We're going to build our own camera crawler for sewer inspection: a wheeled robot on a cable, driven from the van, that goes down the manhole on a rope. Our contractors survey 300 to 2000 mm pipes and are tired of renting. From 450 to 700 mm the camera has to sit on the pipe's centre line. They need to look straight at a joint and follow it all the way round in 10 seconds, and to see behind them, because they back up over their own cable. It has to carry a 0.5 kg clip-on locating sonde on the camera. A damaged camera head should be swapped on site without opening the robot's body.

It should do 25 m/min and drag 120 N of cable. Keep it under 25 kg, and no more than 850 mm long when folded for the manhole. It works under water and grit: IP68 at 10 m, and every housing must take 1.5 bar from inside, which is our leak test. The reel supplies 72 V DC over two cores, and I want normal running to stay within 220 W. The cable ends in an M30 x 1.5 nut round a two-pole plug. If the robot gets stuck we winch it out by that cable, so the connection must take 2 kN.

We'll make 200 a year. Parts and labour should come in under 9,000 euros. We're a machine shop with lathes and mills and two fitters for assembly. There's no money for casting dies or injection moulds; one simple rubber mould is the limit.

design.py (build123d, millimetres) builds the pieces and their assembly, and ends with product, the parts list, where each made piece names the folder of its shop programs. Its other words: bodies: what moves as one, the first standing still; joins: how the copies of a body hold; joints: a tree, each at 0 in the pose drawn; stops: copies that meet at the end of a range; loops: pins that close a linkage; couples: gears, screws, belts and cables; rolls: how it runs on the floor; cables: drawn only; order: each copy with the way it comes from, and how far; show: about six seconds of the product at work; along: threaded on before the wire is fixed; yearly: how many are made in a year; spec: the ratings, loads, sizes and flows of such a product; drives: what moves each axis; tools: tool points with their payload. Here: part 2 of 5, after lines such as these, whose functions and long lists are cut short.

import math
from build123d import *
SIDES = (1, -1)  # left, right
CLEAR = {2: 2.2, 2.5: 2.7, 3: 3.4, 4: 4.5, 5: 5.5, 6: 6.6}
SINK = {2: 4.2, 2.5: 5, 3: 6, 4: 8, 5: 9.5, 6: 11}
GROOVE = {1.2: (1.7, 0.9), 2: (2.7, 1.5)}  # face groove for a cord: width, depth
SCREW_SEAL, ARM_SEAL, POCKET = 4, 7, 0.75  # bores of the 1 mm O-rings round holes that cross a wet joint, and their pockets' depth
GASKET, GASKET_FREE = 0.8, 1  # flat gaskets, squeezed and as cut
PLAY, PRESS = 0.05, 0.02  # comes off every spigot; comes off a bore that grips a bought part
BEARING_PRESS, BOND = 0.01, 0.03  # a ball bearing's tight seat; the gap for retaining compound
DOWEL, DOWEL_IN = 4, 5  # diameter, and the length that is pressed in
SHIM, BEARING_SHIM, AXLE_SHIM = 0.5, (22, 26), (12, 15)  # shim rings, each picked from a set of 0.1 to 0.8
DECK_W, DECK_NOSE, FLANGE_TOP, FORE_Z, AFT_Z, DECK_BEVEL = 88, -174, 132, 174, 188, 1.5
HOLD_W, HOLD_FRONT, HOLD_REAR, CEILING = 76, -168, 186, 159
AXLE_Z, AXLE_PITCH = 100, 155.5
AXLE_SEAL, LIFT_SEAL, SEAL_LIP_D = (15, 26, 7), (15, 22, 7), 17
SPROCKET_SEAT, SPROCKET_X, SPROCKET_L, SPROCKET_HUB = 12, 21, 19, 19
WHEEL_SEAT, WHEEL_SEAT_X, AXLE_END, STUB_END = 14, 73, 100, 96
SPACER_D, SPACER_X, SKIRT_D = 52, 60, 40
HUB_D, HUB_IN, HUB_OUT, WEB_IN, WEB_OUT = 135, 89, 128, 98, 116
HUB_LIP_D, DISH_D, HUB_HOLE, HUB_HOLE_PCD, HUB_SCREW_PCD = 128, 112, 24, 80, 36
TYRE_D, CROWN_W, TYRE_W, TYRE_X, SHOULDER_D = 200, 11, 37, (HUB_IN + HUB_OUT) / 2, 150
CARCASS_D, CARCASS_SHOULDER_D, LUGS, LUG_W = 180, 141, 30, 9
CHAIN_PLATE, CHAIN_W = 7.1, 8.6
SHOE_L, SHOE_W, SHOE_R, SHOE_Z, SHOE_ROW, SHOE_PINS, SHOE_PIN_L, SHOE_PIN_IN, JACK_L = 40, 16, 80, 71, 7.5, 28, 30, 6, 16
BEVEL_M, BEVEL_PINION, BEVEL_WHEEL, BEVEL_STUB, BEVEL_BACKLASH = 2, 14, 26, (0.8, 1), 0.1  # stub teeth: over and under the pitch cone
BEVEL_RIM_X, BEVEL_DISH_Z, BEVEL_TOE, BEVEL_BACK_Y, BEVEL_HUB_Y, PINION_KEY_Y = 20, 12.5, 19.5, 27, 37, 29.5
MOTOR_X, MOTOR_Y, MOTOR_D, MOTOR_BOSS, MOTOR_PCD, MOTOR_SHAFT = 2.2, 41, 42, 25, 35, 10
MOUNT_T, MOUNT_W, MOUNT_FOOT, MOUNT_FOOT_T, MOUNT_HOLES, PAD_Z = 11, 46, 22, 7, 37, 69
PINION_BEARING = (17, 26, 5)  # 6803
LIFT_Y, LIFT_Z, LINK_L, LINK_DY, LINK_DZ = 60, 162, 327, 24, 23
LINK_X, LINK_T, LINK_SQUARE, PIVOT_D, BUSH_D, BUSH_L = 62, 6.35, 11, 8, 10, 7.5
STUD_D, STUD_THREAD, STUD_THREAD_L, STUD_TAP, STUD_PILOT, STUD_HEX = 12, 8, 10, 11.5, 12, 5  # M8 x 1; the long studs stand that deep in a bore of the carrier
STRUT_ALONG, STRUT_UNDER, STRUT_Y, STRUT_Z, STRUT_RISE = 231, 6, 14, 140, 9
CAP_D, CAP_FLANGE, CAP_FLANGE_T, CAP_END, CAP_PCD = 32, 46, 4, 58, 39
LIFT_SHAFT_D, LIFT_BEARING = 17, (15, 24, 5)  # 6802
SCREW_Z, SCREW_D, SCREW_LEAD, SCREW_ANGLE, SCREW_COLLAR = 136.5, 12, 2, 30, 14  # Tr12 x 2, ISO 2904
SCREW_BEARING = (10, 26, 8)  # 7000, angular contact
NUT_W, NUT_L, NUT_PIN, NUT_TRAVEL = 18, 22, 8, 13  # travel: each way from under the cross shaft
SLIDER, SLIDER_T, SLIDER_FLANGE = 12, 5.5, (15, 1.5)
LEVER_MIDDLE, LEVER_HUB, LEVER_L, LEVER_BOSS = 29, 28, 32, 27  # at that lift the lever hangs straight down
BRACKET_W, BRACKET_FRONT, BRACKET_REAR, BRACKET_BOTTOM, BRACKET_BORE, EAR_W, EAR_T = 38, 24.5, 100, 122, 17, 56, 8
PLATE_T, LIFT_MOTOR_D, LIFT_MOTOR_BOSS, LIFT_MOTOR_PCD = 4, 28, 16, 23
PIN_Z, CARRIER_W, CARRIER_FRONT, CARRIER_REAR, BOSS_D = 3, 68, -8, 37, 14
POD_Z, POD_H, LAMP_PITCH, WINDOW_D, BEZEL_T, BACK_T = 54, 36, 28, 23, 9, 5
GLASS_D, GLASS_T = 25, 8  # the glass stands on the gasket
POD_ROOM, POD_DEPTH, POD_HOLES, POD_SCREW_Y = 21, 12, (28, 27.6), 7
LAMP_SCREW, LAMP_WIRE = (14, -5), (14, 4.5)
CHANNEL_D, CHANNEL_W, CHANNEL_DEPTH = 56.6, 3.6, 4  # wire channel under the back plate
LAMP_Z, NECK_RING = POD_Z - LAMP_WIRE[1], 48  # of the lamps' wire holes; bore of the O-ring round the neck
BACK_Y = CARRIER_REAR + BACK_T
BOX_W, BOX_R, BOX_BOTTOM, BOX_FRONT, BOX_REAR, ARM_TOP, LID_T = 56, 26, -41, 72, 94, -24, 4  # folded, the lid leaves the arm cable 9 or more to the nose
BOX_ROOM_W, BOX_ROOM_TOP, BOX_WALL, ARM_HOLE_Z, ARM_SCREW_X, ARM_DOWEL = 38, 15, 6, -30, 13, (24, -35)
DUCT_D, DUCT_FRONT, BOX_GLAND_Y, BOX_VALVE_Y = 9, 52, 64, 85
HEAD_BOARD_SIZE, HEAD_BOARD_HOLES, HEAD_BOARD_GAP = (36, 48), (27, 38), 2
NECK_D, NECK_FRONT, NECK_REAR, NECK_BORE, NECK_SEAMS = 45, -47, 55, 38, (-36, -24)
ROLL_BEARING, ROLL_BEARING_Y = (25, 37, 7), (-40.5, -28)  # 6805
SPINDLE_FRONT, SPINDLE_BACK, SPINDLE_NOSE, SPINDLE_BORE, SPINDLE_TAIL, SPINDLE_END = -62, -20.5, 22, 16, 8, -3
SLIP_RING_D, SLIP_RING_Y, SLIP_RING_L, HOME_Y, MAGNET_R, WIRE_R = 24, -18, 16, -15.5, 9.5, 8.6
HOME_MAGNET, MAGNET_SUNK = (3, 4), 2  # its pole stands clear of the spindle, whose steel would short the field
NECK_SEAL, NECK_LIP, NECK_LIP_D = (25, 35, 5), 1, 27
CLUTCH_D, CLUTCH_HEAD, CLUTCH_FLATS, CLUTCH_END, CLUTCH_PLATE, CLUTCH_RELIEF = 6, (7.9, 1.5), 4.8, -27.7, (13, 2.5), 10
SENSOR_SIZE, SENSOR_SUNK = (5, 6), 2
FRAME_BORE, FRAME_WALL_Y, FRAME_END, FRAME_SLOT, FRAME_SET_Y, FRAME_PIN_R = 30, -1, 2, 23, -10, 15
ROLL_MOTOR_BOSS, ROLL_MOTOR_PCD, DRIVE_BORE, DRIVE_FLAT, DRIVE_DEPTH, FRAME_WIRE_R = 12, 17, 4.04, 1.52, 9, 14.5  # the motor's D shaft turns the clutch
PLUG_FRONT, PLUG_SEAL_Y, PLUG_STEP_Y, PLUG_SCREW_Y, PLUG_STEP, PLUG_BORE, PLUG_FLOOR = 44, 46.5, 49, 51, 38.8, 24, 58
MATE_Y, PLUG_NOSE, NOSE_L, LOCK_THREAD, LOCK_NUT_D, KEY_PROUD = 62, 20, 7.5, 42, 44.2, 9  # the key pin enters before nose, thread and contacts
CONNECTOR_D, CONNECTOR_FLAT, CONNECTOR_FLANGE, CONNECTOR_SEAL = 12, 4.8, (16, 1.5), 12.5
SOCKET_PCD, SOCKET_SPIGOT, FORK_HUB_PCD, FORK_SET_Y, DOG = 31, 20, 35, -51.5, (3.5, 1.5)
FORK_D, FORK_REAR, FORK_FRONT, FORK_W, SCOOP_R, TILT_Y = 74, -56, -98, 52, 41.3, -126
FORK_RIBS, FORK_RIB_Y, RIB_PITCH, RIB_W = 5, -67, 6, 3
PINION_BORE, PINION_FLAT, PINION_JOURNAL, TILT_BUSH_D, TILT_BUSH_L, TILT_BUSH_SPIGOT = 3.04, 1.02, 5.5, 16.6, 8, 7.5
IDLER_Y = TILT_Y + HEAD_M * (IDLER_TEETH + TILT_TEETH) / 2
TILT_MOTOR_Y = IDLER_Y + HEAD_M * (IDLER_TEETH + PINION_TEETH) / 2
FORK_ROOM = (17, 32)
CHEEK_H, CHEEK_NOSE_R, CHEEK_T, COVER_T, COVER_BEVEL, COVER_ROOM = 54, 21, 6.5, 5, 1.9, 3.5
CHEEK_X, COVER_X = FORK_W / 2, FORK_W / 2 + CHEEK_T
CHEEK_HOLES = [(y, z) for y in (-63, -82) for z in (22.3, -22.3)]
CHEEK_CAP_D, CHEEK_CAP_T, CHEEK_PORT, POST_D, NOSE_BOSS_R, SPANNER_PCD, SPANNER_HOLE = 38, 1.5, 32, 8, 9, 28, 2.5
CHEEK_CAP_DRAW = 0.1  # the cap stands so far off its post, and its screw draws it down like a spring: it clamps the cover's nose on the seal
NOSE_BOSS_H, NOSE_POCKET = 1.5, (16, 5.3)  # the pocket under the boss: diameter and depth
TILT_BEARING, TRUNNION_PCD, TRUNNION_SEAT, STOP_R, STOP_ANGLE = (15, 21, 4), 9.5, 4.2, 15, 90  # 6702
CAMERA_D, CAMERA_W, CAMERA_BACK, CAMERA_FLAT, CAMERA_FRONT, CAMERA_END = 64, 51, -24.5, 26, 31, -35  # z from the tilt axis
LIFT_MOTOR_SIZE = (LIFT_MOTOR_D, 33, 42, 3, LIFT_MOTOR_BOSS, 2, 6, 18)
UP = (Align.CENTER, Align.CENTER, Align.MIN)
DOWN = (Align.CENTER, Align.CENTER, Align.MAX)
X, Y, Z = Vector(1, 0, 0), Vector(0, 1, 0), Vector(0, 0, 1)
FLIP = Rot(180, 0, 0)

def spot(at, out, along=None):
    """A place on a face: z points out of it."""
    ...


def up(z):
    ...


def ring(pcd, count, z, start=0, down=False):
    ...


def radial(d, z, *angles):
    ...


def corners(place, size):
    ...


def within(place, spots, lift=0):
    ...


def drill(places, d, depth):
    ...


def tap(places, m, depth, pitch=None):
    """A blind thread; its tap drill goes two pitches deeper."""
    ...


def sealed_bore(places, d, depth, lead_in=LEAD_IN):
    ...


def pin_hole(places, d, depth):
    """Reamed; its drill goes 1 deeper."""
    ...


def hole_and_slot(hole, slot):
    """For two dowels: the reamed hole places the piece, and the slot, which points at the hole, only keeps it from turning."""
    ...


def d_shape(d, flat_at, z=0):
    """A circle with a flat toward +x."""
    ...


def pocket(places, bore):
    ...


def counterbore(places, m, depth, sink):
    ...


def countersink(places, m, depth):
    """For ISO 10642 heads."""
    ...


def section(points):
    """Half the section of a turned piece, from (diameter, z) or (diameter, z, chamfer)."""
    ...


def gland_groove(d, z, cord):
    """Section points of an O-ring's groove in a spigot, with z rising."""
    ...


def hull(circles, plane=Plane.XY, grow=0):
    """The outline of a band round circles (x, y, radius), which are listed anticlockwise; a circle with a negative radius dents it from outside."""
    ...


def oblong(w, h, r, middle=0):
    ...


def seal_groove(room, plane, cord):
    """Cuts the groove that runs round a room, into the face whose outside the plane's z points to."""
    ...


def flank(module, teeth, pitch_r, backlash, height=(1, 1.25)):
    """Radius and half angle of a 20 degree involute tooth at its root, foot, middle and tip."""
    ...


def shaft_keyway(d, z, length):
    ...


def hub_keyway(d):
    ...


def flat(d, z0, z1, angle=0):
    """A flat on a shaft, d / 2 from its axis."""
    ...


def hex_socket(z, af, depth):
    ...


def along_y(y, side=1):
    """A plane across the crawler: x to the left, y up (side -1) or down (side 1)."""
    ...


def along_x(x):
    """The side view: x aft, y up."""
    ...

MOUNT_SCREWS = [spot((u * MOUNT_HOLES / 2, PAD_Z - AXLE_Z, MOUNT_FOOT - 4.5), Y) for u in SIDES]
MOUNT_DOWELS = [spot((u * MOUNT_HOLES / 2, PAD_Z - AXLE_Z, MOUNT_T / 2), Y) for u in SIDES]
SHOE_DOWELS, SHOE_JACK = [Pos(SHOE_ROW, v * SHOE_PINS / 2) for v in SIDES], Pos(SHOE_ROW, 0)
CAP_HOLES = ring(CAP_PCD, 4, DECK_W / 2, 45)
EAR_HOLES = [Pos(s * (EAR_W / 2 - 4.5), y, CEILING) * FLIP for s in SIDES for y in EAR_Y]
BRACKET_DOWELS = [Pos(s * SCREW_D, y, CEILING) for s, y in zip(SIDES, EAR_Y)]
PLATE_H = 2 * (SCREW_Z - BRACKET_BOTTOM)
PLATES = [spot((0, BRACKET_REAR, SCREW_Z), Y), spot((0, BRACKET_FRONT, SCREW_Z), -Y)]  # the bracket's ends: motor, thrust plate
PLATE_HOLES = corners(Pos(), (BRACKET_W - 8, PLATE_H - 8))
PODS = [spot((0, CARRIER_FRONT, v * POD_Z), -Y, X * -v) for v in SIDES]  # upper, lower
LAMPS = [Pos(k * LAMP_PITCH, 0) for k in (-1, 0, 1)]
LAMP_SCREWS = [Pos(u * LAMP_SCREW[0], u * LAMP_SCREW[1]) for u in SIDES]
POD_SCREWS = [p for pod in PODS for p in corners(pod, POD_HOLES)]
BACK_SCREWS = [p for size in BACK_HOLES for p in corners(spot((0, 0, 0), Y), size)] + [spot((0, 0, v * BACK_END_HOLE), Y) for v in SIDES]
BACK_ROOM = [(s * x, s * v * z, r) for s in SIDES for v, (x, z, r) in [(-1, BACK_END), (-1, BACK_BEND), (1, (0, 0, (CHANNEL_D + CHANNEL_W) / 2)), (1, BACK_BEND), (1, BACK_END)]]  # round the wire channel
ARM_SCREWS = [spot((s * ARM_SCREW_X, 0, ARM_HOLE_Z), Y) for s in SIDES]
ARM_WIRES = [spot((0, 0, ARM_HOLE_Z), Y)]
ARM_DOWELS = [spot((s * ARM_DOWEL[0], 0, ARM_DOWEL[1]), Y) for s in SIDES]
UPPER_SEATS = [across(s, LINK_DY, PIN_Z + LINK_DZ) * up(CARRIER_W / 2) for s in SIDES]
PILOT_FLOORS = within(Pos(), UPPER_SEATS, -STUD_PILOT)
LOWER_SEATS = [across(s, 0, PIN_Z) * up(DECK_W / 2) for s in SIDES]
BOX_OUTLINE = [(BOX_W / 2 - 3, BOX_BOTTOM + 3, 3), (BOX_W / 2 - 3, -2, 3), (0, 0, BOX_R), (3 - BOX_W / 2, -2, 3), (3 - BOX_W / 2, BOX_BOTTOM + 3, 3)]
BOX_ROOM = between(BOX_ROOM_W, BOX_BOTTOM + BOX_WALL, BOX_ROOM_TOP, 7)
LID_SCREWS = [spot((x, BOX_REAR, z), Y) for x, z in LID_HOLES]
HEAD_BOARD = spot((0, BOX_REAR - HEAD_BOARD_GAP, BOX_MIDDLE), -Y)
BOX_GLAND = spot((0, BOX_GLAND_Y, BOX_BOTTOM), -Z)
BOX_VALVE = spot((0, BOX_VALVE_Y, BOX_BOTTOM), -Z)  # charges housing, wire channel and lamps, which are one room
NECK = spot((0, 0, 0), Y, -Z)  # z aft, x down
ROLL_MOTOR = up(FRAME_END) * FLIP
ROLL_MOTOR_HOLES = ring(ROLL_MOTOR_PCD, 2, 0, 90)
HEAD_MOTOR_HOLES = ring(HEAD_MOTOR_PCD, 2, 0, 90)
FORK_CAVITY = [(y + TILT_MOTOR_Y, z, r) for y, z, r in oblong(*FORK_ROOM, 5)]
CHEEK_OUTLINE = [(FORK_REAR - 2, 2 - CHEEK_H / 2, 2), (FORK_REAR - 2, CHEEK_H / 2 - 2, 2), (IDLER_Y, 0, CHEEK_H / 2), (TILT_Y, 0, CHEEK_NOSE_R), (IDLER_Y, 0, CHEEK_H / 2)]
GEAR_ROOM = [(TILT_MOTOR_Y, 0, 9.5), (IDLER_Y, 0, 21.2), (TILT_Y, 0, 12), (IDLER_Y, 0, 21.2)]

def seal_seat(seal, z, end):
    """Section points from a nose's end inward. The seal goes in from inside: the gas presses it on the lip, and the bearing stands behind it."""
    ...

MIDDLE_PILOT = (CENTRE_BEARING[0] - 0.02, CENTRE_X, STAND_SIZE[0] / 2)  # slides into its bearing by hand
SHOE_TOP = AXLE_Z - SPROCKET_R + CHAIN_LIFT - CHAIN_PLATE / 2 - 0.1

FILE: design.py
def make_chain_shoe():
    """Slides on two dowels; its set screw stands on the tub's floor and jacks it up against the chain, which keeps it down. Solid, it holds the run in either direction of travel."""
    top = up(SHOE_TOP - PAD_Z)
    with BuildPart() as shoe:
        with Locations((-CHAIN_W / 2, 0, SHOE_Z - PAD_Z)):
            Box(SHOE_W, SHOE_L, SHOE_TOP - SHOE_Z, align=(Align.MIN, Align.CENTER, Align.MIN))
        with Locations(top * spot((0, 0, -SHOE_R), X)):
            Cylinder(SHOE_R, 2 * SHOE_W, mode=Mode.INTERSECT)
        drill(within(top, SHOE_DOWELS), DOWEL + 0.1, SHOE_TOP)
        drill([top * SHOE_JACK], 4, SHOE_TOP)
    return shoe.part


def bevel_heel(teeth, mate):
    """One side of a tooth gap where it meets the back cone, from root to tip. The cones' apex is the origin, and the gap lies toward +x."""
    cone, reach = math.atan2(teeth, mate), BEVEL_M * math.hypot(teeth, mate) / 2
    back = Plane((0, 0, reach / math.cos(cone)), x_dir=(math.cos(cone), 0, -math.sin(cone)), z_dir=(math.sin(cone), 0, math.cos(cone)))
    steps = flank(BEVEL_M, teeth / math.cos(cone), reach * math.tan(cone), BEVEL_BACKLASH, BEVEL_STUB)
    side = [back.from_local_coords(Vector(r, 0).rotate(Axis.Z, 180 * math.cos(cone) / teeth - half)) for r, half in steps]
    return side, back.from_local_coords((steps[0][0], 0)), back.from_local_coords((steps[-1][0], 0))


def bevel_rim(teeth, mate, back):
    """Section points of a blank: along the tip cone from the toe, and down the back cone to that height."""
    _, root, tip = bevel_heel(teeth, mate)
    toe = tip * (BEVEL_TOE / (tip.X if teeth > mate else tip.Z))
    return [(2 * p.X, p.Z) for p in (toe, tip, tip + (root - tip) * ((back - tip.Z) / (root.Z - tip.Z)))]


def cut_bevel_gaps(teeth, mate, first=0.5):
    """A tooth points along +x, or a gap if first is 0."""
    side, root, tip = bevel_heel(teeth, mate)
    ends = []
    for share in 0.65, 1.1:  # short of the toe, and past the heel
        left, right, over = [p * share for p in side], [Vector(p.X, -p.Y, p.Z) * share for p in side], (tip - root) * share / 4
        with BuildLine() as end:
            Polyline(right[1], right[0], left[0], left[1])
            ThreePointArc(*left[1:])
            Polyline(left[-1], left[-1] + over, right[-1] + over, right[-1])
            ThreePointArc(*right[:0:-1])
        ends.append(end.wire())
    gap = Solid.make_loft(ends, ruled=True)
    add([gap.rotate(Axis.Z, 360 * (k + first) / teeth) for k in range(teeth)], mode=Mode.SUBTRACT)


BEVEL_NOSE, BEVEL_RIM, BEVEL_HUB = [x - MOTOR_X for x in (MIDDLE_PILOT[2] + SHIM, BEVEL_RIM_X, SPROCKET_X)]
WHEEL_RIM, PINION_RIM = bevel_rim(BEVEL_WHEEL, BEVEL_PINION, BEVEL_RIM), bevel_rim(BEVEL_PINION, BEVEL_WHEEL, BEVEL_BACK_Y)
BEVEL_WHEEL_SECTION = [(SPROCKET_SEAT, BEVEL_NOSE), (SPROCKET_HUB, BEVEL_NOSE, 1.2), (SPROCKET_HUB, BEVEL_DISH_Z), (2 * BEVEL_TOE, BEVEL_DISH_Z), *WHEEL_RIM,
                       (SPROCKET_HUB, BEVEL_RIM), (SPROCKET_HUB, BEVEL_HUB), (SPROCKET_SEAT, BEVEL_HUB, 0.3)]
PINION_SEAT, PINION_HUB, PINION_SHOULDER = MOTOR_SHAFT + BOND, PINION_BEARING[0] + BEARING_PRESS, MOTOR_Y - MOUNT_T
BEVEL_PINION_SECTION = [(PINION_SEAT, BEVEL_TOE), *PINION_RIM, (PINION_HUB + 2.5, BEVEL_BACK_Y), (PINION_HUB + 2.5, PINION_SHOULDER), (PINION_HUB, PINION_SHOULDER), (PINION_HUB, BEVEL_HUB_Y, 0.5), (PINION_SEAT, BEVEL_HUB_Y, 0.5)]


def make_bevel_wheel():
    """It lies with the twin sprocket between two shims; what one gains the other loses, and that sets the backlash."""
    with BuildPart() as wheel:
        revolve(section(BEVEL_WHEEL_SECTION), Axis.Z)
        cut_bevel_gaps(BEVEL_WHEEL, BEVEL_PINION, 0)  # a quarter turn is 6.5 teeth, so a tooth meets the pinion's gap
        hub_keyway(SPROCKET_SEAT)
    return wheel.part


def make_bevel_pinion():
    """Its shoulder stands on the bearing, and a shim behind that sets its depth in the mesh."""
    with BuildPart() as pinion:
        revolve(section(BEVEL_PINION_SECTION), Axis.Z)
        cut_bevel_gaps(BEVEL_PINION, BEVEL_WHEEL)
        hub_keyway(MOTOR_SHAFT)
    return pinion.part


def make_motor_bracket():
    """Origin on the gearbox's face, z along the shaft, y up."""
    with BuildPart() as bracket:
        with BuildSketch():
            Circle(MOTOR_D / 2)
            side = [(MOTOR_D / 2, 0), (MOUNT_W / 2, PAD_Z - AXLE_Z + MOUNT_FOOT_T), (MOUNT_W / 2, PAD_Z - AXLE_Z)]
            Polygon(*[(-x, y) for x, y in side], *side[::-1], align=None)
        extrude(amount=MOUNT_T)
        with Locations((0, PAD_Z - AXLE_Z, 0)):
            Box(MOUNT_W, MOUNT_FOOT_T, MOUNT_FOOT, align=(Align.CENTER, Align.MIN, Align.MIN))
        drill([up(MOUNT_T)], PINION_BEARING[1] + BOND, PINION_BEARING[2] + SHIM)  # the pinion runs in a bearing of its own
        drill([up(MOUNT_T)], PINION_BEARING[1] - 4, MOUNT_T)
        drill([FLIP], MOTOR_BOSS + PLAY, 3)
        countersink(ring(MOTOR_PCD, 4, MOUNT_T, 45), 3, MOUNT_T)
        drill(within(Pos(), MOUNT_SCREWS, MOUNT_FOOT_T), CLEAR[4], MOUNT_FOOT_T)
        hole_and_slot(*[p * FLIP for p in MOUNT_DOWELS])
    return bracket.part


SPACER_SECTION = [(SKIRT_D, SPACER_X, 0.5), (SPACER_D - PLAY, SPACER_X, 1), (SPACER_D - PLAY, AXLE_END, 0.8), (WHEEL_SEAT, AXLE_END), (WHEEL_SEAT, WHEEL_SEAT_X + 0.5, 0.5), (SKIRT_D, WHEEL_SEAT_X + 0.5)]
WHEEL_SCREWS = ring(HUB_SCREW_PCD, 3, WEB_OUT, 30)


def make_wheel_spacer():
    with BuildPart() as spacer:
        revolve(section(SPACER_SECTION), Axis.Z)
        hub_keyway(WHEEL_SEAT)
        tap(within(up(AXLE_END - WEB_OUT), WHEEL_SCREWS), 5, 12)
    return spacer.part


HUB_SECTION = [(0, AXLE_END), (SPACER_D, AXLE_END), (SPACER_D, WEB_IN, 0.5), (DISH_D, WEB_IN), (HUB_LIP_D, HUB_IN), (HUB_D, HUB_IN), (HUB_D, HUB_OUT, 0.8), (HUB_LIP_D, HUB_OUT), (DISH_D, WEB_OUT), (0, WEB_OUT)]


def make_wheel_hub():
    with BuildPart() as hub:
        revolve(section(HUB_SECTION), Axis.Z)
        drill(ring(HUB_HOLE_PCD, 6, WEB_OUT), HUB_HOLE, WEB_OUT - WEB_IN)
        counterbore(ring(HUB_SCREW_PCD, 6, WEB_OUT, 30), 5, WEB_OUT - AXLE_END, 6)
        counterbore([up(WEB_OUT)], 6, WEB_OUT - AXLE_END, 7)
    return hub.part


def make_tyre():
    """Origin in the middle of its rim. The crown runs on a flat floor, the cone on the pipe's wall."""
    inner, outer = -TYRE_W / 2, TYRE_W / 2
    crown = inner + CROWN_W
    with BuildPart() as tyre:
        revolve(section([(HUB_D, inner), (TYRE_D, inner), (TYRE_D, crown), (SHOULDER_D, outer), (HUB_D, outer)]), Axis.Z)
        with BuildSketch(Plane.XY.offset(inner)):
            with PolarLocations(0, LUGS):
                Polygon((0, -LUG_W / 2 - 1), (TYRE_D / 2 + 1, -LUG_W / 2), (TYRE_D / 2 + 1, LUG_W / 2), (0, LUG_W / 2 + 1), align=None)
        extrude(amount=TYRE_W, mode=Mode.INTERSECT)
        revolve(section([(HUB_D, inner), (CARCASS_D, inner), (CARCASS_D, crown), (CARCASS_SHOULDER_D, outer), (HUB_D, outer)]), Axis.Z)
    return tyre.part


# ================================================================ lift
LINK_OUT = LINK_X + LINK_T
SQUARE_END = LINK_OUT - 0.2  # so that the end screw clamps the link
LIFT_SHAFT_HALF = [(LIFT_SHAFT_D - 0.02, DECK_W / 2), (LIFT_BEARING[0], DECK_W / 2), (LIFT_BEARING[0], LINK_X, 0.4), (14, LINK_X), (14, SQUARE_END, 0.4), (0, SQUARE_END)]
LIFT_SHAFT_SECTION = [(p[0], -p[1], *p[2:]) for p in LIFT_SHAFT_HALF[::-1]] + LIFT_SHAFT_HALF
LEVER_KEY = (-5, 36)  # middle and length
LEVER_TURN = 90 - LEVER_MIDDLE  # from the keyway to the links


def make_lift_shaft():
    with BuildPart() as shaft:
        revolve(section(LIFT_SHAFT_SECTION), Axis.Z)
        for angle in range(LEVER_TURN, 360, 90):
            flat(LINK_SQUARE - 0.03, LINK_X, LINK_OUT, angle)
            flat(LINK_SQUARE - 0.03, -LINK_OUT, -LINK_X, angle)
        shaft_keyway(LIFT_SHAFT_D, *LEVER_KEY)
        tap([up(SQUARE_END), up(-SQUARE_END) * FLIP], 5, 11)
    return shaft.part


CAP_LIP = DECK_W / 2 + LIFT_BEARING[2] + 0.1
CAP_SECTION = [(LIFT_BEARING[1], 36, 0.5), (CAP_D - PLAY, 36, 0.6), *gland_groove(CAP_D - PLAY, 40, 1.5), (CAP_D - PLAY, DECK_W / 2), (CAP_FLANGE, DECK_W / 2), (CAP_FLANGE, DECK_W / 2 + CAP_FLANGE_T, 0.5),
               (CAP_D, DECK_W / 2 + CAP_FLANGE_T), (CAP_D, CAP_END, 0.8), *seal_seat(LIFT_SEAL, CAP_LIP, CAP_END), (LIFT_BEARING[1], CAP_LIP)]


def make_lift_cap():
    with BuildPart() as cap:
        revolve(section(CAP_SECTION), Axis.Z)
        drill(within(up(CAP_FLANGE_T), CAP_HOLES), CLEAR[3], CAP_FLANGE_T)
    return cap.part


LEVER_IN = NUT_W / 2 + SLIDER_FLANGE[1] + 0.1
LEVER_OUT, LEVER_CROTCH = LEVER_IN + SLIDER_T, LEVER_HUB / 2 - 1
LEVER_SCREW = radial(LEVER_HUB, 4.5 - LEVER_BOSS, 180)


def make_lift_lever():
    """Two slotted arms along -x straddle the nut; the keyway lies on +x."""
    prong = [(2 - LEVER_HUB / 2 - SLIDER / 2, SLIDER / 2 + 3, 4), (1.5 - LEVER_L, SLIDER / 2 + 1.6, 1.5)]
    with BuildPart() as lever:
        with BuildSketch(Plane.XY.offset(-LEVER_OUT)):
            add(hull([(0, 0, LEVER_HUB / 2), *prong, *[(x, -y, r) for x, y, r in prong[::-1]]]))
            with Locations((-LEVER_HUB / 2 - 0.2, 0)):
                RectangleRounded(LEVER_L, SLIDER, 5, align=(Align.MAX, Align.CENTER), mode=Mode.SUBTRACT)
        extrude(amount=2 * LEVER_OUT)
        Cylinder(LEVER_HUB / 2, LEVER_BOSS, align=DOWN)
        with Locations((-LEVER_CROTCH, 0, 0)):
            Box(LEVER_L, 2 * LEVER_HUB, 2 * LEVER_IN, align=(Align.MAX, Align.CENTER, Align.CENTER), mode=Mode.SUBTRACT)
        drill([up(LEVER_OUT)], LIFT_SHAFT_D, LEVER_OUT + LEVER_BOSS)
        hub_keyway(LIFT_SHAFT_D)
        drill(LEVER_SCREW, 4, LEVER_HUB / 2)
    return lever.part


def make_lever_slider():
    """Its flange lies between nut and lever."""
    with BuildPart() as slider:
        Box(SLIDER, SLIDER_FLANGE[0], SLIDER_FLANGE[1], align=UP)
        Box(SLIDER, SLIDER - PLAY, SLIDER_FLANGE[1] + SLIDER_T, align=UP)
        drill([FLIP], NUT_PIN, SLIDER_FLANGE[1] + SLIDER_T)
    return slider.part


SCREW_ROOT, NUT_BORE, NUT_ROOT = SCREW_D - SCREW_LEAD - 0.5, SCREW_D - SCREW_LEAD + 0.1, SCREW_D + 0.5
SCREW_SLOPE = math.tan(math.radians(SCREW_ANGLE / 2))
FLANK_PLAY = 0.08  # along the screw: 1 at the head
GROOVE_ROOT_W = (SCREW_LEAD + FLANK_PLAY) / 2 - (SCREW_D - SCREW_LEAD / 2 - SCREW_ROOT) * SCREW_SLOPE
WALL_FRONT, WALL_REAR = [LIFT_Y + s * (NUT_TRAVEL + NUT_L / 2) for s in (-1, 1)]
SCREW_FRONT = BRACKET_FRONT + SHIM  # the shim behind the thrust plate is picked to preload the two bearings by 0.02
SCREW_SEATS = (SCREW_FRONT + SCREW_BEARING[2], BRACKET_REAR - SCREW_BEARING[2])
COUPLING_Y = BRACKET_REAR + PLATE_T - LIFT_MOTOR_SIZE[-1] - 0.5
THREAD_FROM, THREAD_TO, RUN_OUT = SCREW_SEATS[0] - 1, WALL_REAR, SCREW_ROOT - 0.1
CENTRE_HOLE = (4, 3.46)  # for the tailstock: diameter, and the depth of its 60 degree cone
SCREW_SECTION = [(0, SCREW_FRONT + CENTRE_HOLE[1]), (CENTRE_HOLE[0], SCREW_FRONT), (SCREW_BEARING[0], SCREW_FRONT, 0.4), (SCREW_BEARING[0], THREAD_FROM - 1), (RUN_OUT, THREAD_FROM - 1), (RUN_OUT, SCREW_SEATS[0]), (SCREW_D, SCREW_SEATS[0]),
                 (SCREW_D, THREAD_TO - 1), (RUN_OUT, THREAD_TO - 1), (RUN_OUT, THREAD_TO + 2), (SCREW_COLLAR, THREAD_TO + 2), (SCREW_COLLAR, SCREW_SEATS[1]), (SCREW_BEARING[0], SCREW_SEATS[1]), (SCREW_BEARING[0], BRACKET_REAR, 0.4),
                 (6, BRACKET_REAR, 0.3), (6, COUPLING_Y), (5.8, COUPLING_Y), (5.8, COUPLING_Y - 1), (0, COUPLING_Y - 1)]
SCREW_SET = radial(SCREW_COLLAR, SCREW_SEATS[1] - 3, 0)


def trapezoid_thread(root, mouth, start, turns):
    """Cuts a right-handed groove that faces +x at start, between two diameters."""
    wide = GROOVE_ROOT_W / 2 + abs(mouth - root) / 2 * SCREW_SLOPE
    groove = section([(root, start - GROOVE_ROOT_W / 2), (mouth, start - wide), (mouth, start + wide), (root, start + GROOVE_ROOT_W / 2)])
    turn = Solid.sweep(groove.face(), Wire([Edge.make_helix(SCREW_LEAD, SCREW_LEAD, root / 2, (0, 0, start))]), is_frenet=True)
    for k in range(turns):
        add(turn.moved(up(k * SCREW_LEAD)), mode=Mode.SUBTRACT)


def make_lift_screw():
    """z is y of the crawler. With a lead angle of 3.3 degrees it holds the lift without power."""
    with BuildPart() as screw:
        revolve(section(SCREW_SECTION), Axis.Z)
        trapezoid_thread(SCREW_ROOT, SCREW_D + 0.6, THREAD_FROM, round((THREAD_TO - THREAD_FROM) / SCREW_LEAD))
        drill(SCREW_SET, 4, SCREW_COLLAR / 2)
    return screw.part


NUT_PIN_END, NUT_MOUTH = LEVER_OUT - 0.1, NUT_ROOT + 0.5
NUT_CHAMFER = (NUT_MOUTH - NUT_BORE) / 2  # leads the screw in, and takes the feather edge off the thread


def make_lift_nut():
    """z along the screw; a tooth faces +x in its middle. It slides on the bracket's floor."""
    with BuildPart() as nut:
        Box(NUT_W, NUT_W, NUT_L)
        with Locations(spot((0, 0, 0), X)):
            Cylinder((NUT_PIN - PLAY) / 2, 2 * NUT_PIN_END)
        drill([up(NUT_L / 2)], NUT_BORE, NUT_L)
        chamfer(nut.edges().filter_by(GeomType.CIRCLE).group_by(SortBy.RADIUS)[-1], NUT_CHAMFER)
        trapezoid_thread(NUT_ROOT, NUT_BORE - 0.6, -NUT_L / 2 - SCREW_LEAD, NUT_L // SCREW_LEAD + 2)
    return nut.part


NUT_FLOOR = SCREW_Z - NUT_W / 2 - PLAY


def make_screw_bracket():
    """Its two walls are the lift's end stops."""
    with BuildPart() as bracket:
        with BuildSketch(along_y(BRACKET_REAR, -1)):
            with Locations((0, CEILING)):
                Rectangle(BRACKET_W, CEILING - BRACKET_BOTTOM, align=(Align.CENTER, Align.MAX))
                Rectangle(EAR_W, EAR_T, align=(Align.CENTER, Align.MAX))
        extrude(amount=BRACKET_REAR - BRACKET_FRONT)
        with Locations((0, LIFT_Y, NUT_FLOOR)):
            Box(EAR_W, WALL_REAR - WALL_FRONT, CEILING, align=UP, mode=Mode.SUBTRACT)
        drill(PLATES, SCREW_BEARING[1], SCREW_BEARING[2] + SHIM + 0.2)
        drill(PLATES[:1], BRACKET_BORE, BRACKET_REAR - BRACKET_FRONT)
        drill(within(Pos(), EAR_HOLES, EAR_T), CLEAR[4], EAR_T)
        hole_and_slot(*BRACKET_DOWELS)
        tap([p for end in PLATES for p in within(end, PLATE_HOLES)], 3, 7)
    return bracket.part


def end_plate(holes):
    """Takes the screw's thrust from a bearing's outer ring."""
    with BuildPart() as plate:
        extrude(hull(oblong(BRACKET_W, PLATE_H, 3)), PLATE_T)
        drill([FLIP], LIFT_MOTOR_BOSS + PLAY, PLATE_T)
        drill(within(up(PLATE_T), PLATE_HOLES), CLEAR[3], PLATE_T)
        if holes:
            countersink(within(FLIP, holes), 2.5, PLATE_T)
    return plate.part


def make_motor_plate():
    return end_plate(LIFT_MOTOR_HOLES)


def make_thrust_plate():
    return end_plate([])


def make_upper_link():
    """x runs from the cross shaft to the carrier, y toward the upper edge."""
    with BuildPart() as link:
        with BuildSketch():
            add(hull([(0, 0, 14), (LINK_L - 30, 0, 12), (LINK_L, 0, 10.5), (LINK_L - 30, 0, 12)]))
            add(hull([(70, -24, 20), (STRUT_ALONG - 32, -24, 20)]), mode=Mode.SUBTRACT)  # waisted between shaft and gas spring
            RectangleRounded(LINK_SQUARE, LINK_SQUARE, 1.6, mode=Mode.SUBTRACT)
        extrude(amount=LINK_T)
        drill([Pos(LINK_L, 0, LINK_T)], BUSH_D, LINK_T)
        drill([Pos(STRUT_ALONG, -STRUT_UNDER, LINK_T)], 6.1, LINK_T)
    return link.part


def make_lower_link():
    with BuildPart() as link:
        wide = [(70, 0, 10), (LINK_L - 70, 0, 10)]  # on the lower stop it stays clear of the upper link
        extrude(hull([(0, 0, 9), *wide, (LINK_L, 0, 9), *wide[::-1]]), LINK_T)
        drill([Pos(x, 0, LINK_T) for x in (0, LINK_L)], BUSH_D, LINK_T)
    return link.part


def stud_section(seat):
    """From the seat to the link; the groove takes a circlip DIN 471 8 x 0.8."""
    flange, journal, body, neck = LINK_X - 1 - seat, PIVOT_D - 0.04, STUD_D - 0.03, STUD_THREAD - 1.6
    groove = flange + BUSH_L + 0.15
    return [(0, -STUD_THREAD_L), (STUD_THREAD, -STUD_THREAD_L, 0.7), (STUD_THREAD, -2), (neck, -2), (neck, 0), (body, 0, 0.3), (body, flange, 0.3), (journal, flange), (journal, groove), (7.6, groove), (7.6, groove + 0.9),
            (journal, groove + 0.9), (journal, groove + 2.4, 0.5), (STUD_HEX, groove + 2.4), (STUD_HEX, groove - 4), (0, groove - 4)]

def stud(seat):
    with BuildPart() as pin:
        revolve(section(stud_section(seat)), Axis.Z)
        hex_socket(stud_section(seat)[-3][1], STUD_HEX, 5)
    return pin.part


def make_short_stud():
    return stud(DECK_W / 2)


def make_long_stud():
    """The carrier's bore takes the bending from its full shank; the thread only holds it in."""
    return stud(CARRIER_W / 2 - STUD_PILOT)


# ================================================================ carrier
POD_W, NECK_GROOVE = 2 * LAMP_PITCH + POD_H, NECK_RING + 1.2


def carrier_outline(y):
    with BuildSketch(along_y(y)) as outline:
        Rectangle(CARRIER_W, 2 * POD_Z)
        with Locations((0, POD_Z), (0, -POD_Z)):
            SlotOverall(POD_W, POD_H)
        fillet(outline.vertices().filter_by(lambda v: abs(abs(v.X) - CARRIER_W / 2) < 0.01), 7)
    return outline.sketch


def at_y(y, places):
    return [spot((p.position.X, y, p.position.Z), Y) for p in places]


def make_carrier():
    with BuildPart() as carrier:
        extrude(carrier_outline(CARRIER_FRONT), CARRIER_REAR - CARRIER_FRONT)
        with Locations(*LOWER_SEATS):
            Cylinder(BOSS_D / 2, DECK_W / 4, align=DOWN)
        with BuildSketch(*[Plane(pod) for pod in PODS]):
            SlotCenterToCenter(2 * LAMP_PITCH, POD_ROOM)
        extrude(amount=-POD_DEPTH, mode=Mode.SUBTRACT)
        with BuildSketch(along_y(CARRIER_REAR)):  # lamp wires run round the neck
            Circle((CHANNEL_D + CHANNEL_W) / 2)
            SlotCenterToCenter(2 * LAMP_Z, CHANNEL_W, rotation=90)
            for v in SIDES:
                with Locations((-v * LAMP_WIRE[0] / 2, -v * LAMP_Z)):
                    SlotCenterToCenter(LAMP_WIRE[0], 2 * CHANNEL_W)
            Circle((CHANNEL_D - CHANNEL_W) / 2, mode=Mode.SUBTRACT)
        extrude(amount=-CHANNEL_DEPTH, mode=Mode.SUBTRACT)
        seal_groove(BACK_ROOM, along_y(CARRIER_REAR), 1.2)  # a cord outside the channel and an O-ring inside it; the plate lies metal on metal
        with BuildSketch(along_y(CARRIER_REAR)):
            Circle(NECK_GROOVE / 2 + GROOVE[1.2][0] / 2)
            Circle(NECK_GROOVE / 2 - GROOVE[1.2][0] / 2, mode=Mode.SUBTRACT)
        extrude(amount=-GROOVE[1.2][1], mode=Mode.SUBTRACT)
        revolve(section([(0, CARRIER_FRONT), (NECK_D + 1.6, CARRIER_FRONT), (NECK_D, CARRIER_FRONT + 0.8), (NECK_D, CARRIER_REAR), (0, CARRIER_REAR)]).moved(NECK), Axis.Y, mode=Mode.SUBTRACT)
        counterbore(at_y(CARRIER_REAR, POD_SCREWS), 3, CARRIER_REAR - CARRIER_FRONT, CARRIER_REAR - POD_SCREW_Y)
        tap(at_y(CARRIER_REAR, BACK_SCREWS), 3, 6.2)
        drill([pod * Pos(*LAMP_WIRE) for pod in PODS], 5, CARRIER_REAR - CARRIER_FRONT)
        tap([p for pod in PODS for p in within(pod, LAMP_SCREWS, -POD_DEPTH)], 2.5, 5.5)
        tap(at_y(CARRIER_REAR, ARM_SCREWS), 4, 12.5)
        pin_hole(at_y(CARRIER_REAR, ARM_DOWELS), DOWEL - PRESS, 2 * DOWEL_IN)
        drill(UPPER_SEATS, STUD_D, STUD_PILOT)
        tap(PILOT_FLOORS + LOWER_SEATS, STUD_THREAD, STUD_TAP, 1)
    return carrier.part


def make_back_plate():
    with BuildPart() as plate:
        extrude(carrier_outline(CARRIER_REAR), BACK_T)
        chamfer(plate.faces().sort_by(Axis.Y)[-1].edges(), 1)
        drill([spot((0, BACK_Y, 0), Y)], NECK_D + 0.5, BACK_T)
        drill(at_y(BACK_Y, ARM_WIRES), 6, BACK_T)
        drill(at_y(BACK_Y, ARM_DOWELS), DOWEL + 0.1, BACK_T)
        drill(at_y(BACK_Y, ARM_SCREWS), CLEAR[4], BACK_T)
        countersink(at_y(BACK_Y, BACK_SCREWS), 3, BACK_T)
    return plate.part


def make_lamp_bezel():
    with BuildPart() as bezel:
        with BuildSketch():
            SlotOverall(POD_W, POD_H)
        extrude(amount=BEZEL_T)
        chamfer(bezel.edges().group_by(Axis.Z)[-1], 1.5)
        drill(within(FLIP, LAMPS), WINDOW_D, BEZEL_T)
        drill(within(FLIP, LAMPS), GLASS_D + 0.2, GLASS_T)
        tap(corners(FLIP, POD_HOLES), 3, 5.5)
    return bezel.part


def make_lamp_gasket():
    with BuildPart() as gasket:
        with BuildSketch():
            SlotOverall(POD_W, POD_H)
        extrude(amount=GASKET_FREE)
        drill(within(up(GASKET_FREE), LAMPS), POD_ROOM, GASKET_FREE)
        drill(corners(up(GASKET_FREE), POD_HOLES), CLEAR[3], GASKET_FREE)
    return gasket.part


ARM_POCKETS = [p * FLIP for p in at_y(BACK_Y, ARM_SCREWS + ARM_WIRES)]


def make_socket_housing():
    with BuildPart() as housing:
        extrude(hull(BOX_OUTLINE, along_y(BOX_REAR, -1)), BOX_REAR - BACK_Y)
        with Locations((0, BOX_FRONT, ARM_TOP)):
            Box(2 * BOX_W, BOX_FRONT, 2 * BOX_W, align=(Align.CENTER, Align.MAX, Align.MIN), mode=Mode.SUBTRACT)
        extrude(hull(BOX_ROOM, along_y(BOX_REAR, -1)), BOX_REAR - BOX_FRONT - BOX_WALL, mode=Mode.SUBTRACT)
        seal_groove([(x, -z, r) for x, z, r in BOX_ROOM[::-1]], along_y(BOX_REAR), 1.2)
        floor = BOX_FRONT + BOX_WALL
        sealed_bore([NECK * up(BOX_FRONT) * FLIP], SOCKET_SPIGOT, BOX_WALL)
        drill(within(NECK, ring(SOCKET_PCD, 4, floor, 45)), CLEAR[3], BOX_WALL)
        drill(at_y(floor, ARM_SCREWS), CLEAR[4], floor - BACK_Y)
        drill(at_y(floor, ARM_WIRES), 6, floor - BACK_Y)
        drill(at_y(floor, ARM_WIRES), DUCT_D, floor - DUCT_FRONT)
        pocket(ARM_POCKETS, ARM_SEAL)
        pin_hole([p * FLIP for p in at_y(BACK_Y, ARM_DOWELS)], DOWEL, DOWEL_IN + 1)
        tap(LID_SCREWS, 2.5, 7)
        drill([BOX_GLAND], 12, BOX_WALL + 0.5)  # M12 x 1.5
        drill([BOX_GLAND], 10.5, BOX_WALL + 3.5)
        drill([BOX_VALVE], 8, BOX_WALL)  # M8 x 1
    return housing.part


def make_socket_lid():
    with BuildPart() as lid:
        extrude(hull(BOX_OUTLINE, along_y(BOX_REAR + LID_T, -1)), LID_T)
        chamfer(lid.faces().sort_by(Axis.Y)[-1].edges(), 0.8)
        with Locations(*corners(HEAD_BOARD, HEAD_BOARD_HOLES)):
            Cylinder(2.7, HEAD_BOARD_GAP, align=DOWN)
        tap(corners(HEAD_BOARD, HEAD_BOARD_HOLES), 2, 3.6)
        countersink(within(Pos(), LID_SCREWS, LID_T), 2.5, LID_T)
    return lid.part


# ================================================================ neck
CONNECTOR_HOLE = (CONNECTOR_D + 0.1, CONNECTOR_FLAT + PLAY)  # its flat clocks each half of the connector to the key pin
CONNECTOR_PILOT, CONNECTOR_SEAT, SOCKET_FLOOR, NOSE_END = 9.5, CONNECTOR_FLANGE[0] + 0.4, MATE_Y + NOSE_L + 0.5, MATE_Y + NOSE_L
SOCKET_SEAT, PLUG_SEAT = SOCKET_FLOOR + CONNECTOR_FLANGE[1], NOSE_END - CONNECTOR_FLANGE[1]  # each half's flange lies on an O-ring, so that head and carrier are shut when parted
SOCKET_SECTION = [(PLUG_NOSE, MATE_Y, 0.8), (LOCK_THREAD, MATE_Y, 0.7), (LOCK_THREAD, MATE_Y + 7, 0.7), (40.4, MATE_Y + 7), (40.4, BOX_FRONT), (SOCKET_SPIGOT - PLAY, BOX_FRONT),
                  *gland_groove(SOCKET_SPIGOT - PLAY, BOX_FRONT + 3.2, 1.5), (SOCKET_SPIGOT - PLAY, BOX_FRONT + BOX_WALL, 0.6), (CONNECTOR_PILOT, BOX_FRONT + BOX_WALL),
                  (CONNECTOR_PILOT, SOCKET_SEAT + POCKET), (CONNECTOR_SEAL + 2, SOCKET_SEAT + POCKET), (CONNECTOR_SEAL + 2, SOCKET_SEAT), (CONNECTOR_SEAT, SOCKET_SEAT), (CONNECTOR_SEAT, SOCKET_FLOOR), (PLUG_NOSE, SOCKET_FLOOR)]
SOCKET_SCREWS = ring(SOCKET_PCD, 4, BOX_FRONT, 45)
KEY_PIN = Pos(-SOCKET_PCD / 2, 0, MATE_Y)


def make_camera_socket():
    with BuildPart() as socket:  # M42 x 1
        revolve(section(SOCKET_SECTION), Axis.Z)
        extrude(d_shape(*CONNECTOR_HOLE, MATE_Y), BOX_REAR, mode=Mode.SUBTRACT)
        tap(SOCKET_SCREWS, 3, 5.5)
        pocket(SOCKET_SCREWS, SCREW_SEAL)
        pin_hole([KEY_PIN * FLIP], 3 - PRESS, DOWEL_IN)
    return socket.part


PLUG_SECTION = [(PLUG_BORE, PLUG_FRONT, 0.8), (NECK_BORE - PLAY, PLUG_FRONT, 0.6), *gland_groove(NECK_BORE - PLAY, PLUG_SEAL_Y, 1.5), (NECK_BORE - PLAY, PLUG_STEP_Y), (PLUG_STEP - PLAY, PLUG_STEP_Y + 0.4),
                (PLUG_STEP - PLAY, NECK_REAR + 2.5), (40.7, NECK_REAR + 2.5), (40.7, MATE_Y, 0.4), (PLUG_NOSE - PLAY, MATE_Y), *gland_groove(PLUG_NOSE - PLAY, MATE_Y + 3.8, 1.5), (PLUG_NOSE - PLAY, NOSE_END, 0.6),
                (CONNECTOR_SEAT, NOSE_END), (CONNECTOR_SEAT, PLUG_SEAT), (CONNECTOR_SEAL + 2, PLUG_SEAT), (CONNECTOR_SEAL + 2, PLUG_SEAT - POCKET), (CONNECTOR_PILOT, PLUG_SEAT - POCKET), (CONNECTOR_PILOT, PLUG_FLOOR), (PLUG_BORE, PLUG_FLOOR)]
PLUG_SCREWS = radial(NECK_D - PLAY, PLUG_SCREW_Y, 30, 150, 270)  # blind, and outside the plug's seal
NECK_SCREWS = within(Pos(), PLUG_SCREWS, -0.25)  # sunk, to pass the carrier's bore
FRAME_PIN = Pos(0, FRAME_PIN_R, PLUG_FRONT)
HEAD_PORT, PORT_SINK, PORT_D = Pos(SOCKET_PCD / 2, 0, MATE_Y), 2.5, 2  # its valve charges neck, fork and camera, which are one room


def make_camera_plug():
    with BuildPart() as plug:
        revolve(section(PLUG_SECTION), Axis.Z)
        extrude(d_shape(*CONNECTOR_HOLE, PLUG_FRONT), BOX_REAR, mode=Mode.SUBTRACT)
        tap(PLUG_SCREWS, 2.5, 6.8)
        drill([KEY_PIN], 3.1, KEY_PROUD + 0.5)
        pin_hole([FRAME_PIN * FLIP], 3 - PRESS, DOWEL_IN)
        drill([HEAD_PORT], SINK[3], PORT_SINK)
        tap([HEAD_PORT], 3, PORT_SINK + 7)
        drill([HEAD_PORT], PORT_D, MATE_Y - PLUG_FRONT)
    return plug.part


LOCK_NUT_SECTION = [(PLUG_STEP + 0.2, NECK_REAR + 0.3), (LOCK_NUT_D, NECK_REAR + 0.3, 0.4), (LOCK_NUT_D, MATE_Y + 6.5, 0.4), (LOCK_THREAD, MATE_Y + 6.5), (LOCK_THREAD, NECK_REAR + 5.5), (LOCK_THREAD + 0.2, NECK_REAR + 5.5),
               (LOCK_THREAD + 0.2, NECK_REAR + 2.5), (PLUG_STEP + 0.2, NECK_REAR + 2.5)]


def make_lock_nut():
    with BuildPart() as nut:  # M42 x 1; its knurl rises to 44.6, and passes the carrier's bore
        revolve(section(LOCK_NUT_SECTION), Axis.Z)
    return nut.part


NECK_OUT = NECK_D - PLAY
NECK_SECTION = [(NECK_LIP_D, NECK_FRONT), (NECK_OUT, NECK_FRONT, 0.5), *[p for z in NECK_SEAMS for p in [(NECK_OUT, z), (NECK_OUT - 1, z), (NECK_OUT - 1, z + 1.1), (NECK_OUT, z + 1.1)]], (NECK_OUT, NECK_REAR, 0.5),
                (PLUG_STEP, NECK_REAR, 0.4), (PLUG_STEP, PLUG_STEP_Y), (NECK_BORE, PLUG_STEP_Y - 1), (NECK_BORE, -13.5), (ROLL_BEARING[1], -14.5), (ROLL_BEARING[1], ROLL_BEARING_Y[0]),
                (NECK_SEAL[1], ROLL_BEARING_Y[0], 0.4), (NECK_SEAL[1], NECK_FRONT + NECK_LIP), (NECK_LIP_D, NECK_FRONT + NECK_LIP)]


def make_neck():
    with BuildPart() as neck:  # the plug's O-ring passes the screw holes free, in the wider end of the bore
        revolve(section(NECK_SECTION), Axis.Z)
        countersink(NECK_SCREWS, 2.5, 5)
    return neck.part


SPINDLE_D, SPINDLE_FLOOR, TROUGH_END = ROLL_BEARING[0], SPINDLE_BACK - 3.5, CLUTCH_END - 6
SPINDLE_SECTION = [(SPINDLE_BORE, SPINDLE_FRONT, 0.5), (SPINDLE_NOSE - PLAY, SPINDLE_FRONT, 0.6), *gland_groove(SPINDLE_NOSE - PLAY, SPINDLE_FRONT + 2.5, 1.5), (SPINDLE_NOSE - PLAY, FORK_REAR),
                   (SPINDLE_D - PLAY, FORK_REAR, 0.3), (SPINDLE_D - PLAY, NECK_FRONT - 0.3), (SPINDLE_D, NECK_FRONT - 0.3),
                   (SPINDLE_D, ROLL_BEARING_Y[0] + ROLL_BEARING[2]), (28, ROLL_BEARING_Y[0] + ROLL_BEARING[2]), (28, ROLL_BEARING_Y[1]), (SPINDLE_D, ROLL_BEARING_Y[1]), (SPINDLE_D, SPINDLE_BACK, 0.4),
                   (SPINDLE_TAIL - 0.02, SPINDLE_BACK), (SPINDLE_TAIL - 0.02, SPINDLE_END, 0.15), (CLUTCH_D, SPINDLE_END), (CLUTCH_D, SPINDLE_FLOOR), (SPINDLE_BORE, SPINDLE_FLOOR)]
MAGNET = Pos(-MAGNET_R, 0, SPINDLE_BACK)
DOGS, DRIVE_PILOT = radial(SPINDLE_D - PLAY, FORK_SET_Y, 90, 270), 3


def make_spindle():
    """The fork stands on its shoulder, and two dog points lock it there."""
    with BuildPart() as spindle:
        revolve(section(SPINDLE_SECTION), Axis.Z)
        drill(DOGS, DOG[0] + 0.1, DOG[1])
        drill([Pos(WIRE_R, 0, SPINDLE_BACK)], 4, SPINDLE_BACK - TROUGH_END)  # takes the wires past the clutch
        drill([MAGNET], HOME_MAGNET[0] + 0.1, MAGNET_SUNK)
    return spindle.part


# Roll clutch: two nested disc springs (1040 N) clamp the spindle between the shaft's head and the plate. It slips at 1.5 N m.
CLUTCH_TOP, CLUTCH_BACK, CLUTCH_FLAT_END = SPINDLE_END + CLUTCH_HEAD[1], SPINDLE_FLOOR - CLUTCH_PLATE[1], SPINDLE_FLOOR + 0.5
CLUTCH_SHAFT_SECTION = [(0, CLUTCH_END), (CLUTCH_D - 0.03, CLUTCH_END, 0.3), (CLUTCH_D - 0.03, SPINDLE_END), (CLUTCH_HEAD[0], SPINDLE_END), (CLUTCH_HEAD[0], CLUTCH_TOP, 0.2), (0, CLUTCH_TOP)]
CLUTCH_PILOT = CLUTCH_FLATS - 0.3
CLUTCH_PLATE_SECTION = [(CLUTCH_PILOT, CLUTCH_BACK), (CLUTCH_PLATE[0], CLUTCH_BACK), (CLUTCH_PLATE[0], SPINDLE_FLOOR, 0.2), (CLUTCH_RELIEF, SPINDLE_FLOOR), (CLUTCH_RELIEF, SPINDLE_FLOOR - 0.3), (CLUTCH_PILOT, SPINDLE_FLOOR - 0.3)]


def make_clutch_shaft():
    with BuildPart() as shaft:
        revolve(section(CLUTCH_SHAFT_SECTION), Axis.Z)
        extrude(d_shape(DRIVE_BORE, DRIVE_FLAT, CLUTCH_TOP), -DRIVE_DEPTH, mode=Mode.SUBTRACT)
        drill([up(CLUTCH_TOP)], DRIVE_PILOT, DRIVE_DEPTH + 3)
        for angle in (0, 180):
            flat(CLUTCH_FLATS, CLUTCH_END, CLUTCH_FLAT_END, angle)
        tap([up(CLUTCH_END) * FLIP], 3, 8)
    return shaft.part


def make_clutch_plate():
    """The shaft's flats turn it; it rubs on its rim only."""
    with BuildPart() as plate:
        revolve(section(CLUTCH_PLATE_SECTION), Axis.Z)
        with BuildSketch(Plane.XY.offset(CLUTCH_BACK)):
            Circle((CLUTCH_D + PLAY) / 2)
            Rectangle(CLUTCH_FLATS + PLAY, 2 * CLUTCH_D, mode=Mode.INTERSECT)
        extrude(amount=CLUTCH_PLATE[1], mode=Mode.SUBTRACT)
    return plate.part


FRAME_FRONT, FRAME_REAR = ROLL_BEARING_Y[1] + ROLL_BEARING[2] + 0.1, PLUG_FRONT - 0.1
FRAME_SECTION = [(33, FRAME_FRONT), (ROLL_BEARING[1] - 0.2, FRAME_FRONT, 0.4), (ROLL_BEARING[1] - 0.2, -13), (NECK_BORE - PLAY, -13, 0.4), (NECK_BORE - PLAY, FRAME_REAR, 0.5), (0, FRAME_REAR), (0, FRAME_WALL_Y),
                 (FRAME_BORE, FRAME_WALL_Y), (FRAME_BORE, FRAME_FRONT + 2), (33, FRAME_FRONT + 2)]
SLIP_RING_SCREW = radial(NECK_BORE, FRAME_SET_Y, 0)
HOME_SWITCH = radial(NECK_BORE, HOME_Y, 180)
SENSOR = Pos(FRAME_WIRE_R, 0, FRAME_END)


def make_roll_frame():
    wall = FRAME_END - FRAME_WALL_Y
    with BuildPart() as frame:  # its two legs stand on the plug, whose pin takes the motor's torque
        revolve(section(FRAME_SECTION), Axis.Z)
        with Locations(up(FRAME_END)):
            Box(NECK_D, FRAME_SLOT, FRAME_REAR, align=UP, mode=Mode.SUBTRACT)
        drill([ROLL_MOTOR * up(wall)], ROLL_MOTOR_BOSS + 0.1, wall)
        countersink(within(ROLL_MOTOR, ROLL_MOTOR_HOLES, wall), 2.5, wall)
        drill([Pos(-FRAME_WIRE_R, 0, FRAME_END)], 6, wall + 7)
        drill([FRAME_PIN], 3.1, 4)
        drill([SENSOR], SENSOR_SIZE[0] + 0.1, SENSOR_SUNK)
        drill(SLIP_RING_SCREW, 3, 5)
        drill(HOME_SWITCH, 4.1, 5)
    return frame.part


FORK_HUB_SECTION = [(SPINDLE_D, FORK_REAR, 0.4), (NECK_OUT, FORK_REAR), (NECK_OUT, NECK_FRONT - 0.4, 0.5), (SPINDLE_D, NECK_FRONT - 0.4, 0.5)]
FORK_HUB_SCREWS = ring(FORK_HUB_PCD, 4, NECK_FRONT - 0.4, 45)
FORK_SET_SCREW = radial(NECK_OUT, FORK_SET_Y, 90, 270)


def make_fork_hub():
    with BuildPart() as hub:
        revolve(section(FORK_HUB_SECTION), Axis.Z)
        countersink(FORK_HUB_SCREWS, 3, NECK_FRONT - FORK_REAR)
        drill(FORK_SET_SCREW, 5, 12)
    return hub.part


# ================================================================ fork and camera
FORK_SECTION = [(0, FORK_FRONT), (FORK_D, FORK_FRONT, 1.5), (FORK_D, FORK_REAR, 5), (0, FORK_REAR)]
FORK_GROOVES = [FORK_RIB_Y - k * RIB_PITCH for k in range(FORK_RIBS)]
FORK_BORE_DEPTH = FORK_REAR - TILT_MOTOR_Y - FORK_ROOM[0] / 2


def ribs(d, places):
    with Locations(*[up(z) for z in places]):
        Torus(d / 2, RIB_W / 2, mode=Mode.SUBTRACT)


def make_fork_base():
    """x, y and z as in the carrier."""
    with BuildPart() as blank:
        revolve(section(FORK_SECTION), Axis.Z)
        ribs(FORK_D, FORK_GROOVES)
    with BuildPart() as base:
        add(blank.part.moved(NECK))
        Box(FORK_W, -4 * TILT_Y, 2 * FORK_D, mode=Mode.INTERSECT)
        drill([spot((FORK_W, TILT_Y, 0), X)], 2 * SCOOP_R, 2 * FORK_W)
        drill([Pos(0, TILT_Y, FORK_D)], CAMERA_D + 2, 2 * FORK_D)  # lets the camera look straight up and down
        extrude(hull(FORK_CAVITY, along_x(-FORK_W / 2)), FORK_W, mode=Mode.SUBTRACT)
        for s in SIDES:
            face = Plane((s * FORK_W / 2, 0, 0), x_dir=Y, z_dir=X * s)
            seal_groove(FORK_CAVITY, face, 1.2)
            tap([Location(face) * Pos(y, z) for y, z in CHEEK_HOLES], 2.5, 8)
        sealed_bore([NECK * up(FORK_REAR)], SPINDLE_NOSE, FORK_BORE_DEPTH + 1)
        tap(within(NECK, ring(FORK_HUB_PCD, 4, FORK_REAR, 45)), 3, 4.4)
    return base.part


POST = Pos(IDLER_Y, 0, COVER_X + COVER_ROOM)
POST_SEAL = POST * up(CHEEK_CAP_DRAW / 2)  # its O-ring seals over the cap's whole travel


def make_cheek():
    """x aft, y up or down, z outward from the centre plane."""
    with BuildPart() as cheek:
        extrude(hull(CHEEK_OUTLINE, Plane.XY.offset(CHEEK_X)), CHEEK_T)
        with Locations((IDLER_Y, 0, COVER_X)):
            Cylinder(POST_D / 2 - 0.025, COVER_ROOM, align=UP)
            Cylinder(POST_D / 2 + 2, 0.3, align=UP)
        tap([POST], 3, 6)
        pocket([POST_SEAL], SCREW_SEAL)
        trunnion = [Pos(TILT_Y, 0, COVER_X)]
        drill(trunnion, TILT_BEARING[1] - PRESS, TILT_BEARING[2])
        drill(trunnion, TILT_BEARING[0] + 2.4, TILT_BEARING[2] + 1.8)  # O-ring
        drill(trunnion, TILT_BEARING[0] + 0.2, CHEEK_T)
        motor = Pos(TILT_MOTOR_Y, 0, COVER_X)
        drill([motor], TILT_BUSH_SPIGOT, CHEEK_T)
        countersink(within(motor, HEAD_MOTOR_HOLES), 2, CHEEK_T)
        drill([Pos(y, z, COVER_X) for y, z in CHEEK_HOLES], CLEAR[2.5], CHEEK_T)
        with BuildSketch(Plane.XY.offset(CHEEK_X)):  # the camera's stop pin runs here
            SlotArc(Edge.make_circle(STOP_R, Plane((TILT_Y, 0, 0)), 180 - STOP_ANGLE, 180 + STOP_ANGLE), 3.4)
        extrude(amount=2.5, mode=Mode.SUBTRACT)
    return cheek.part


def make_cheek_cover():
    outside = COVER_X + COVER_T
    with BuildPart() as cover:
        extrude(hull(CHEEK_OUTLINE, Plane.XY.offset(COVER_X)), COVER_T)
        chamfer(cover.edges().group_by(Axis.Z)[-1], COVER_BEVEL)
        with BuildSketch(Plane.XY.offset(outside)):
            with Locations((TILT_Y + NOSE_BOSS_R, 0)):
                SlotCenterToCenter(2 * NOSE_BOSS_R, 2 * NOSE_BOSS_R)
            with Locations((IDLER_Y, 0)):
                Circle(CHEEK_CAP_D / 2 + 0.5, mode=Mode.SUBTRACT)
        extrude(amount=NOSE_BOSS_H)
        extrude(hull(GEAR_ROOM, Plane.XY.offset(COVER_X)), COVER_ROOM, mode=Mode.SUBTRACT)
        drill([Pos(TILT_Y, 0, COVER_X) * FLIP], *NOSE_POCKET)  # for the tilt clutch on the right, and the wires' bend on the left
        seal_groove(GEAR_ROOM, Plane((0, 0, COVER_X), x_dir=X, z_dir=-Z), 1.2)
        drill([Pos(IDLER_Y, 0, outside)], CHEEK_PORT + 0.1, COVER_T)
        drill([Pos(IDLER_Y, 0, outside)], CHEEK_PORT + 2.8, 0.75)  # O-ring
        counterbore([Pos(y, z, outside) for y, z in CHEEK_HOLES], 2.5, COVER_T, 2.5)
    return cover.part


CHEEK_CAP_FOOT, CHEEK_CAP_TOP = COVER_X + COVER_ROOM + CHEEK_CAP_DRAW, COVER_X + COVER_T + CHEEK_CAP_T
CHEEK_CAP_SECTION = [(CLEAR[3], CHEEK_CAP_FOOT), (CHEEK_PORT, CHEEK_CAP_FOOT, 0.3), (CHEEK_PORT, COVER_X + COVER_T), (CHEEK_CAP_D, COVER_X + COVER_T), (CHEEK_CAP_D, CHEEK_CAP_TOP, 0.6), (CLEAR[3], CHEEK_CAP_TOP)]


def make_cheek_cap():
    with BuildPart() as cap:
        revolve(section(CHEEK_CAP_SECTION), Axis.Z)
        drill(ring(SPANNER_PCD, 2, CHEEK_CAP_TOP, 45), SPANNER_HOLE, CHEEK_CAP_T)
    return cap.part


GEAR_X, TILT_MOTOR_X = COVER_X + 0.3, CHEEK_X - TILT_BUSH_L
PINION_END = TILT_MOTOR_X + 3
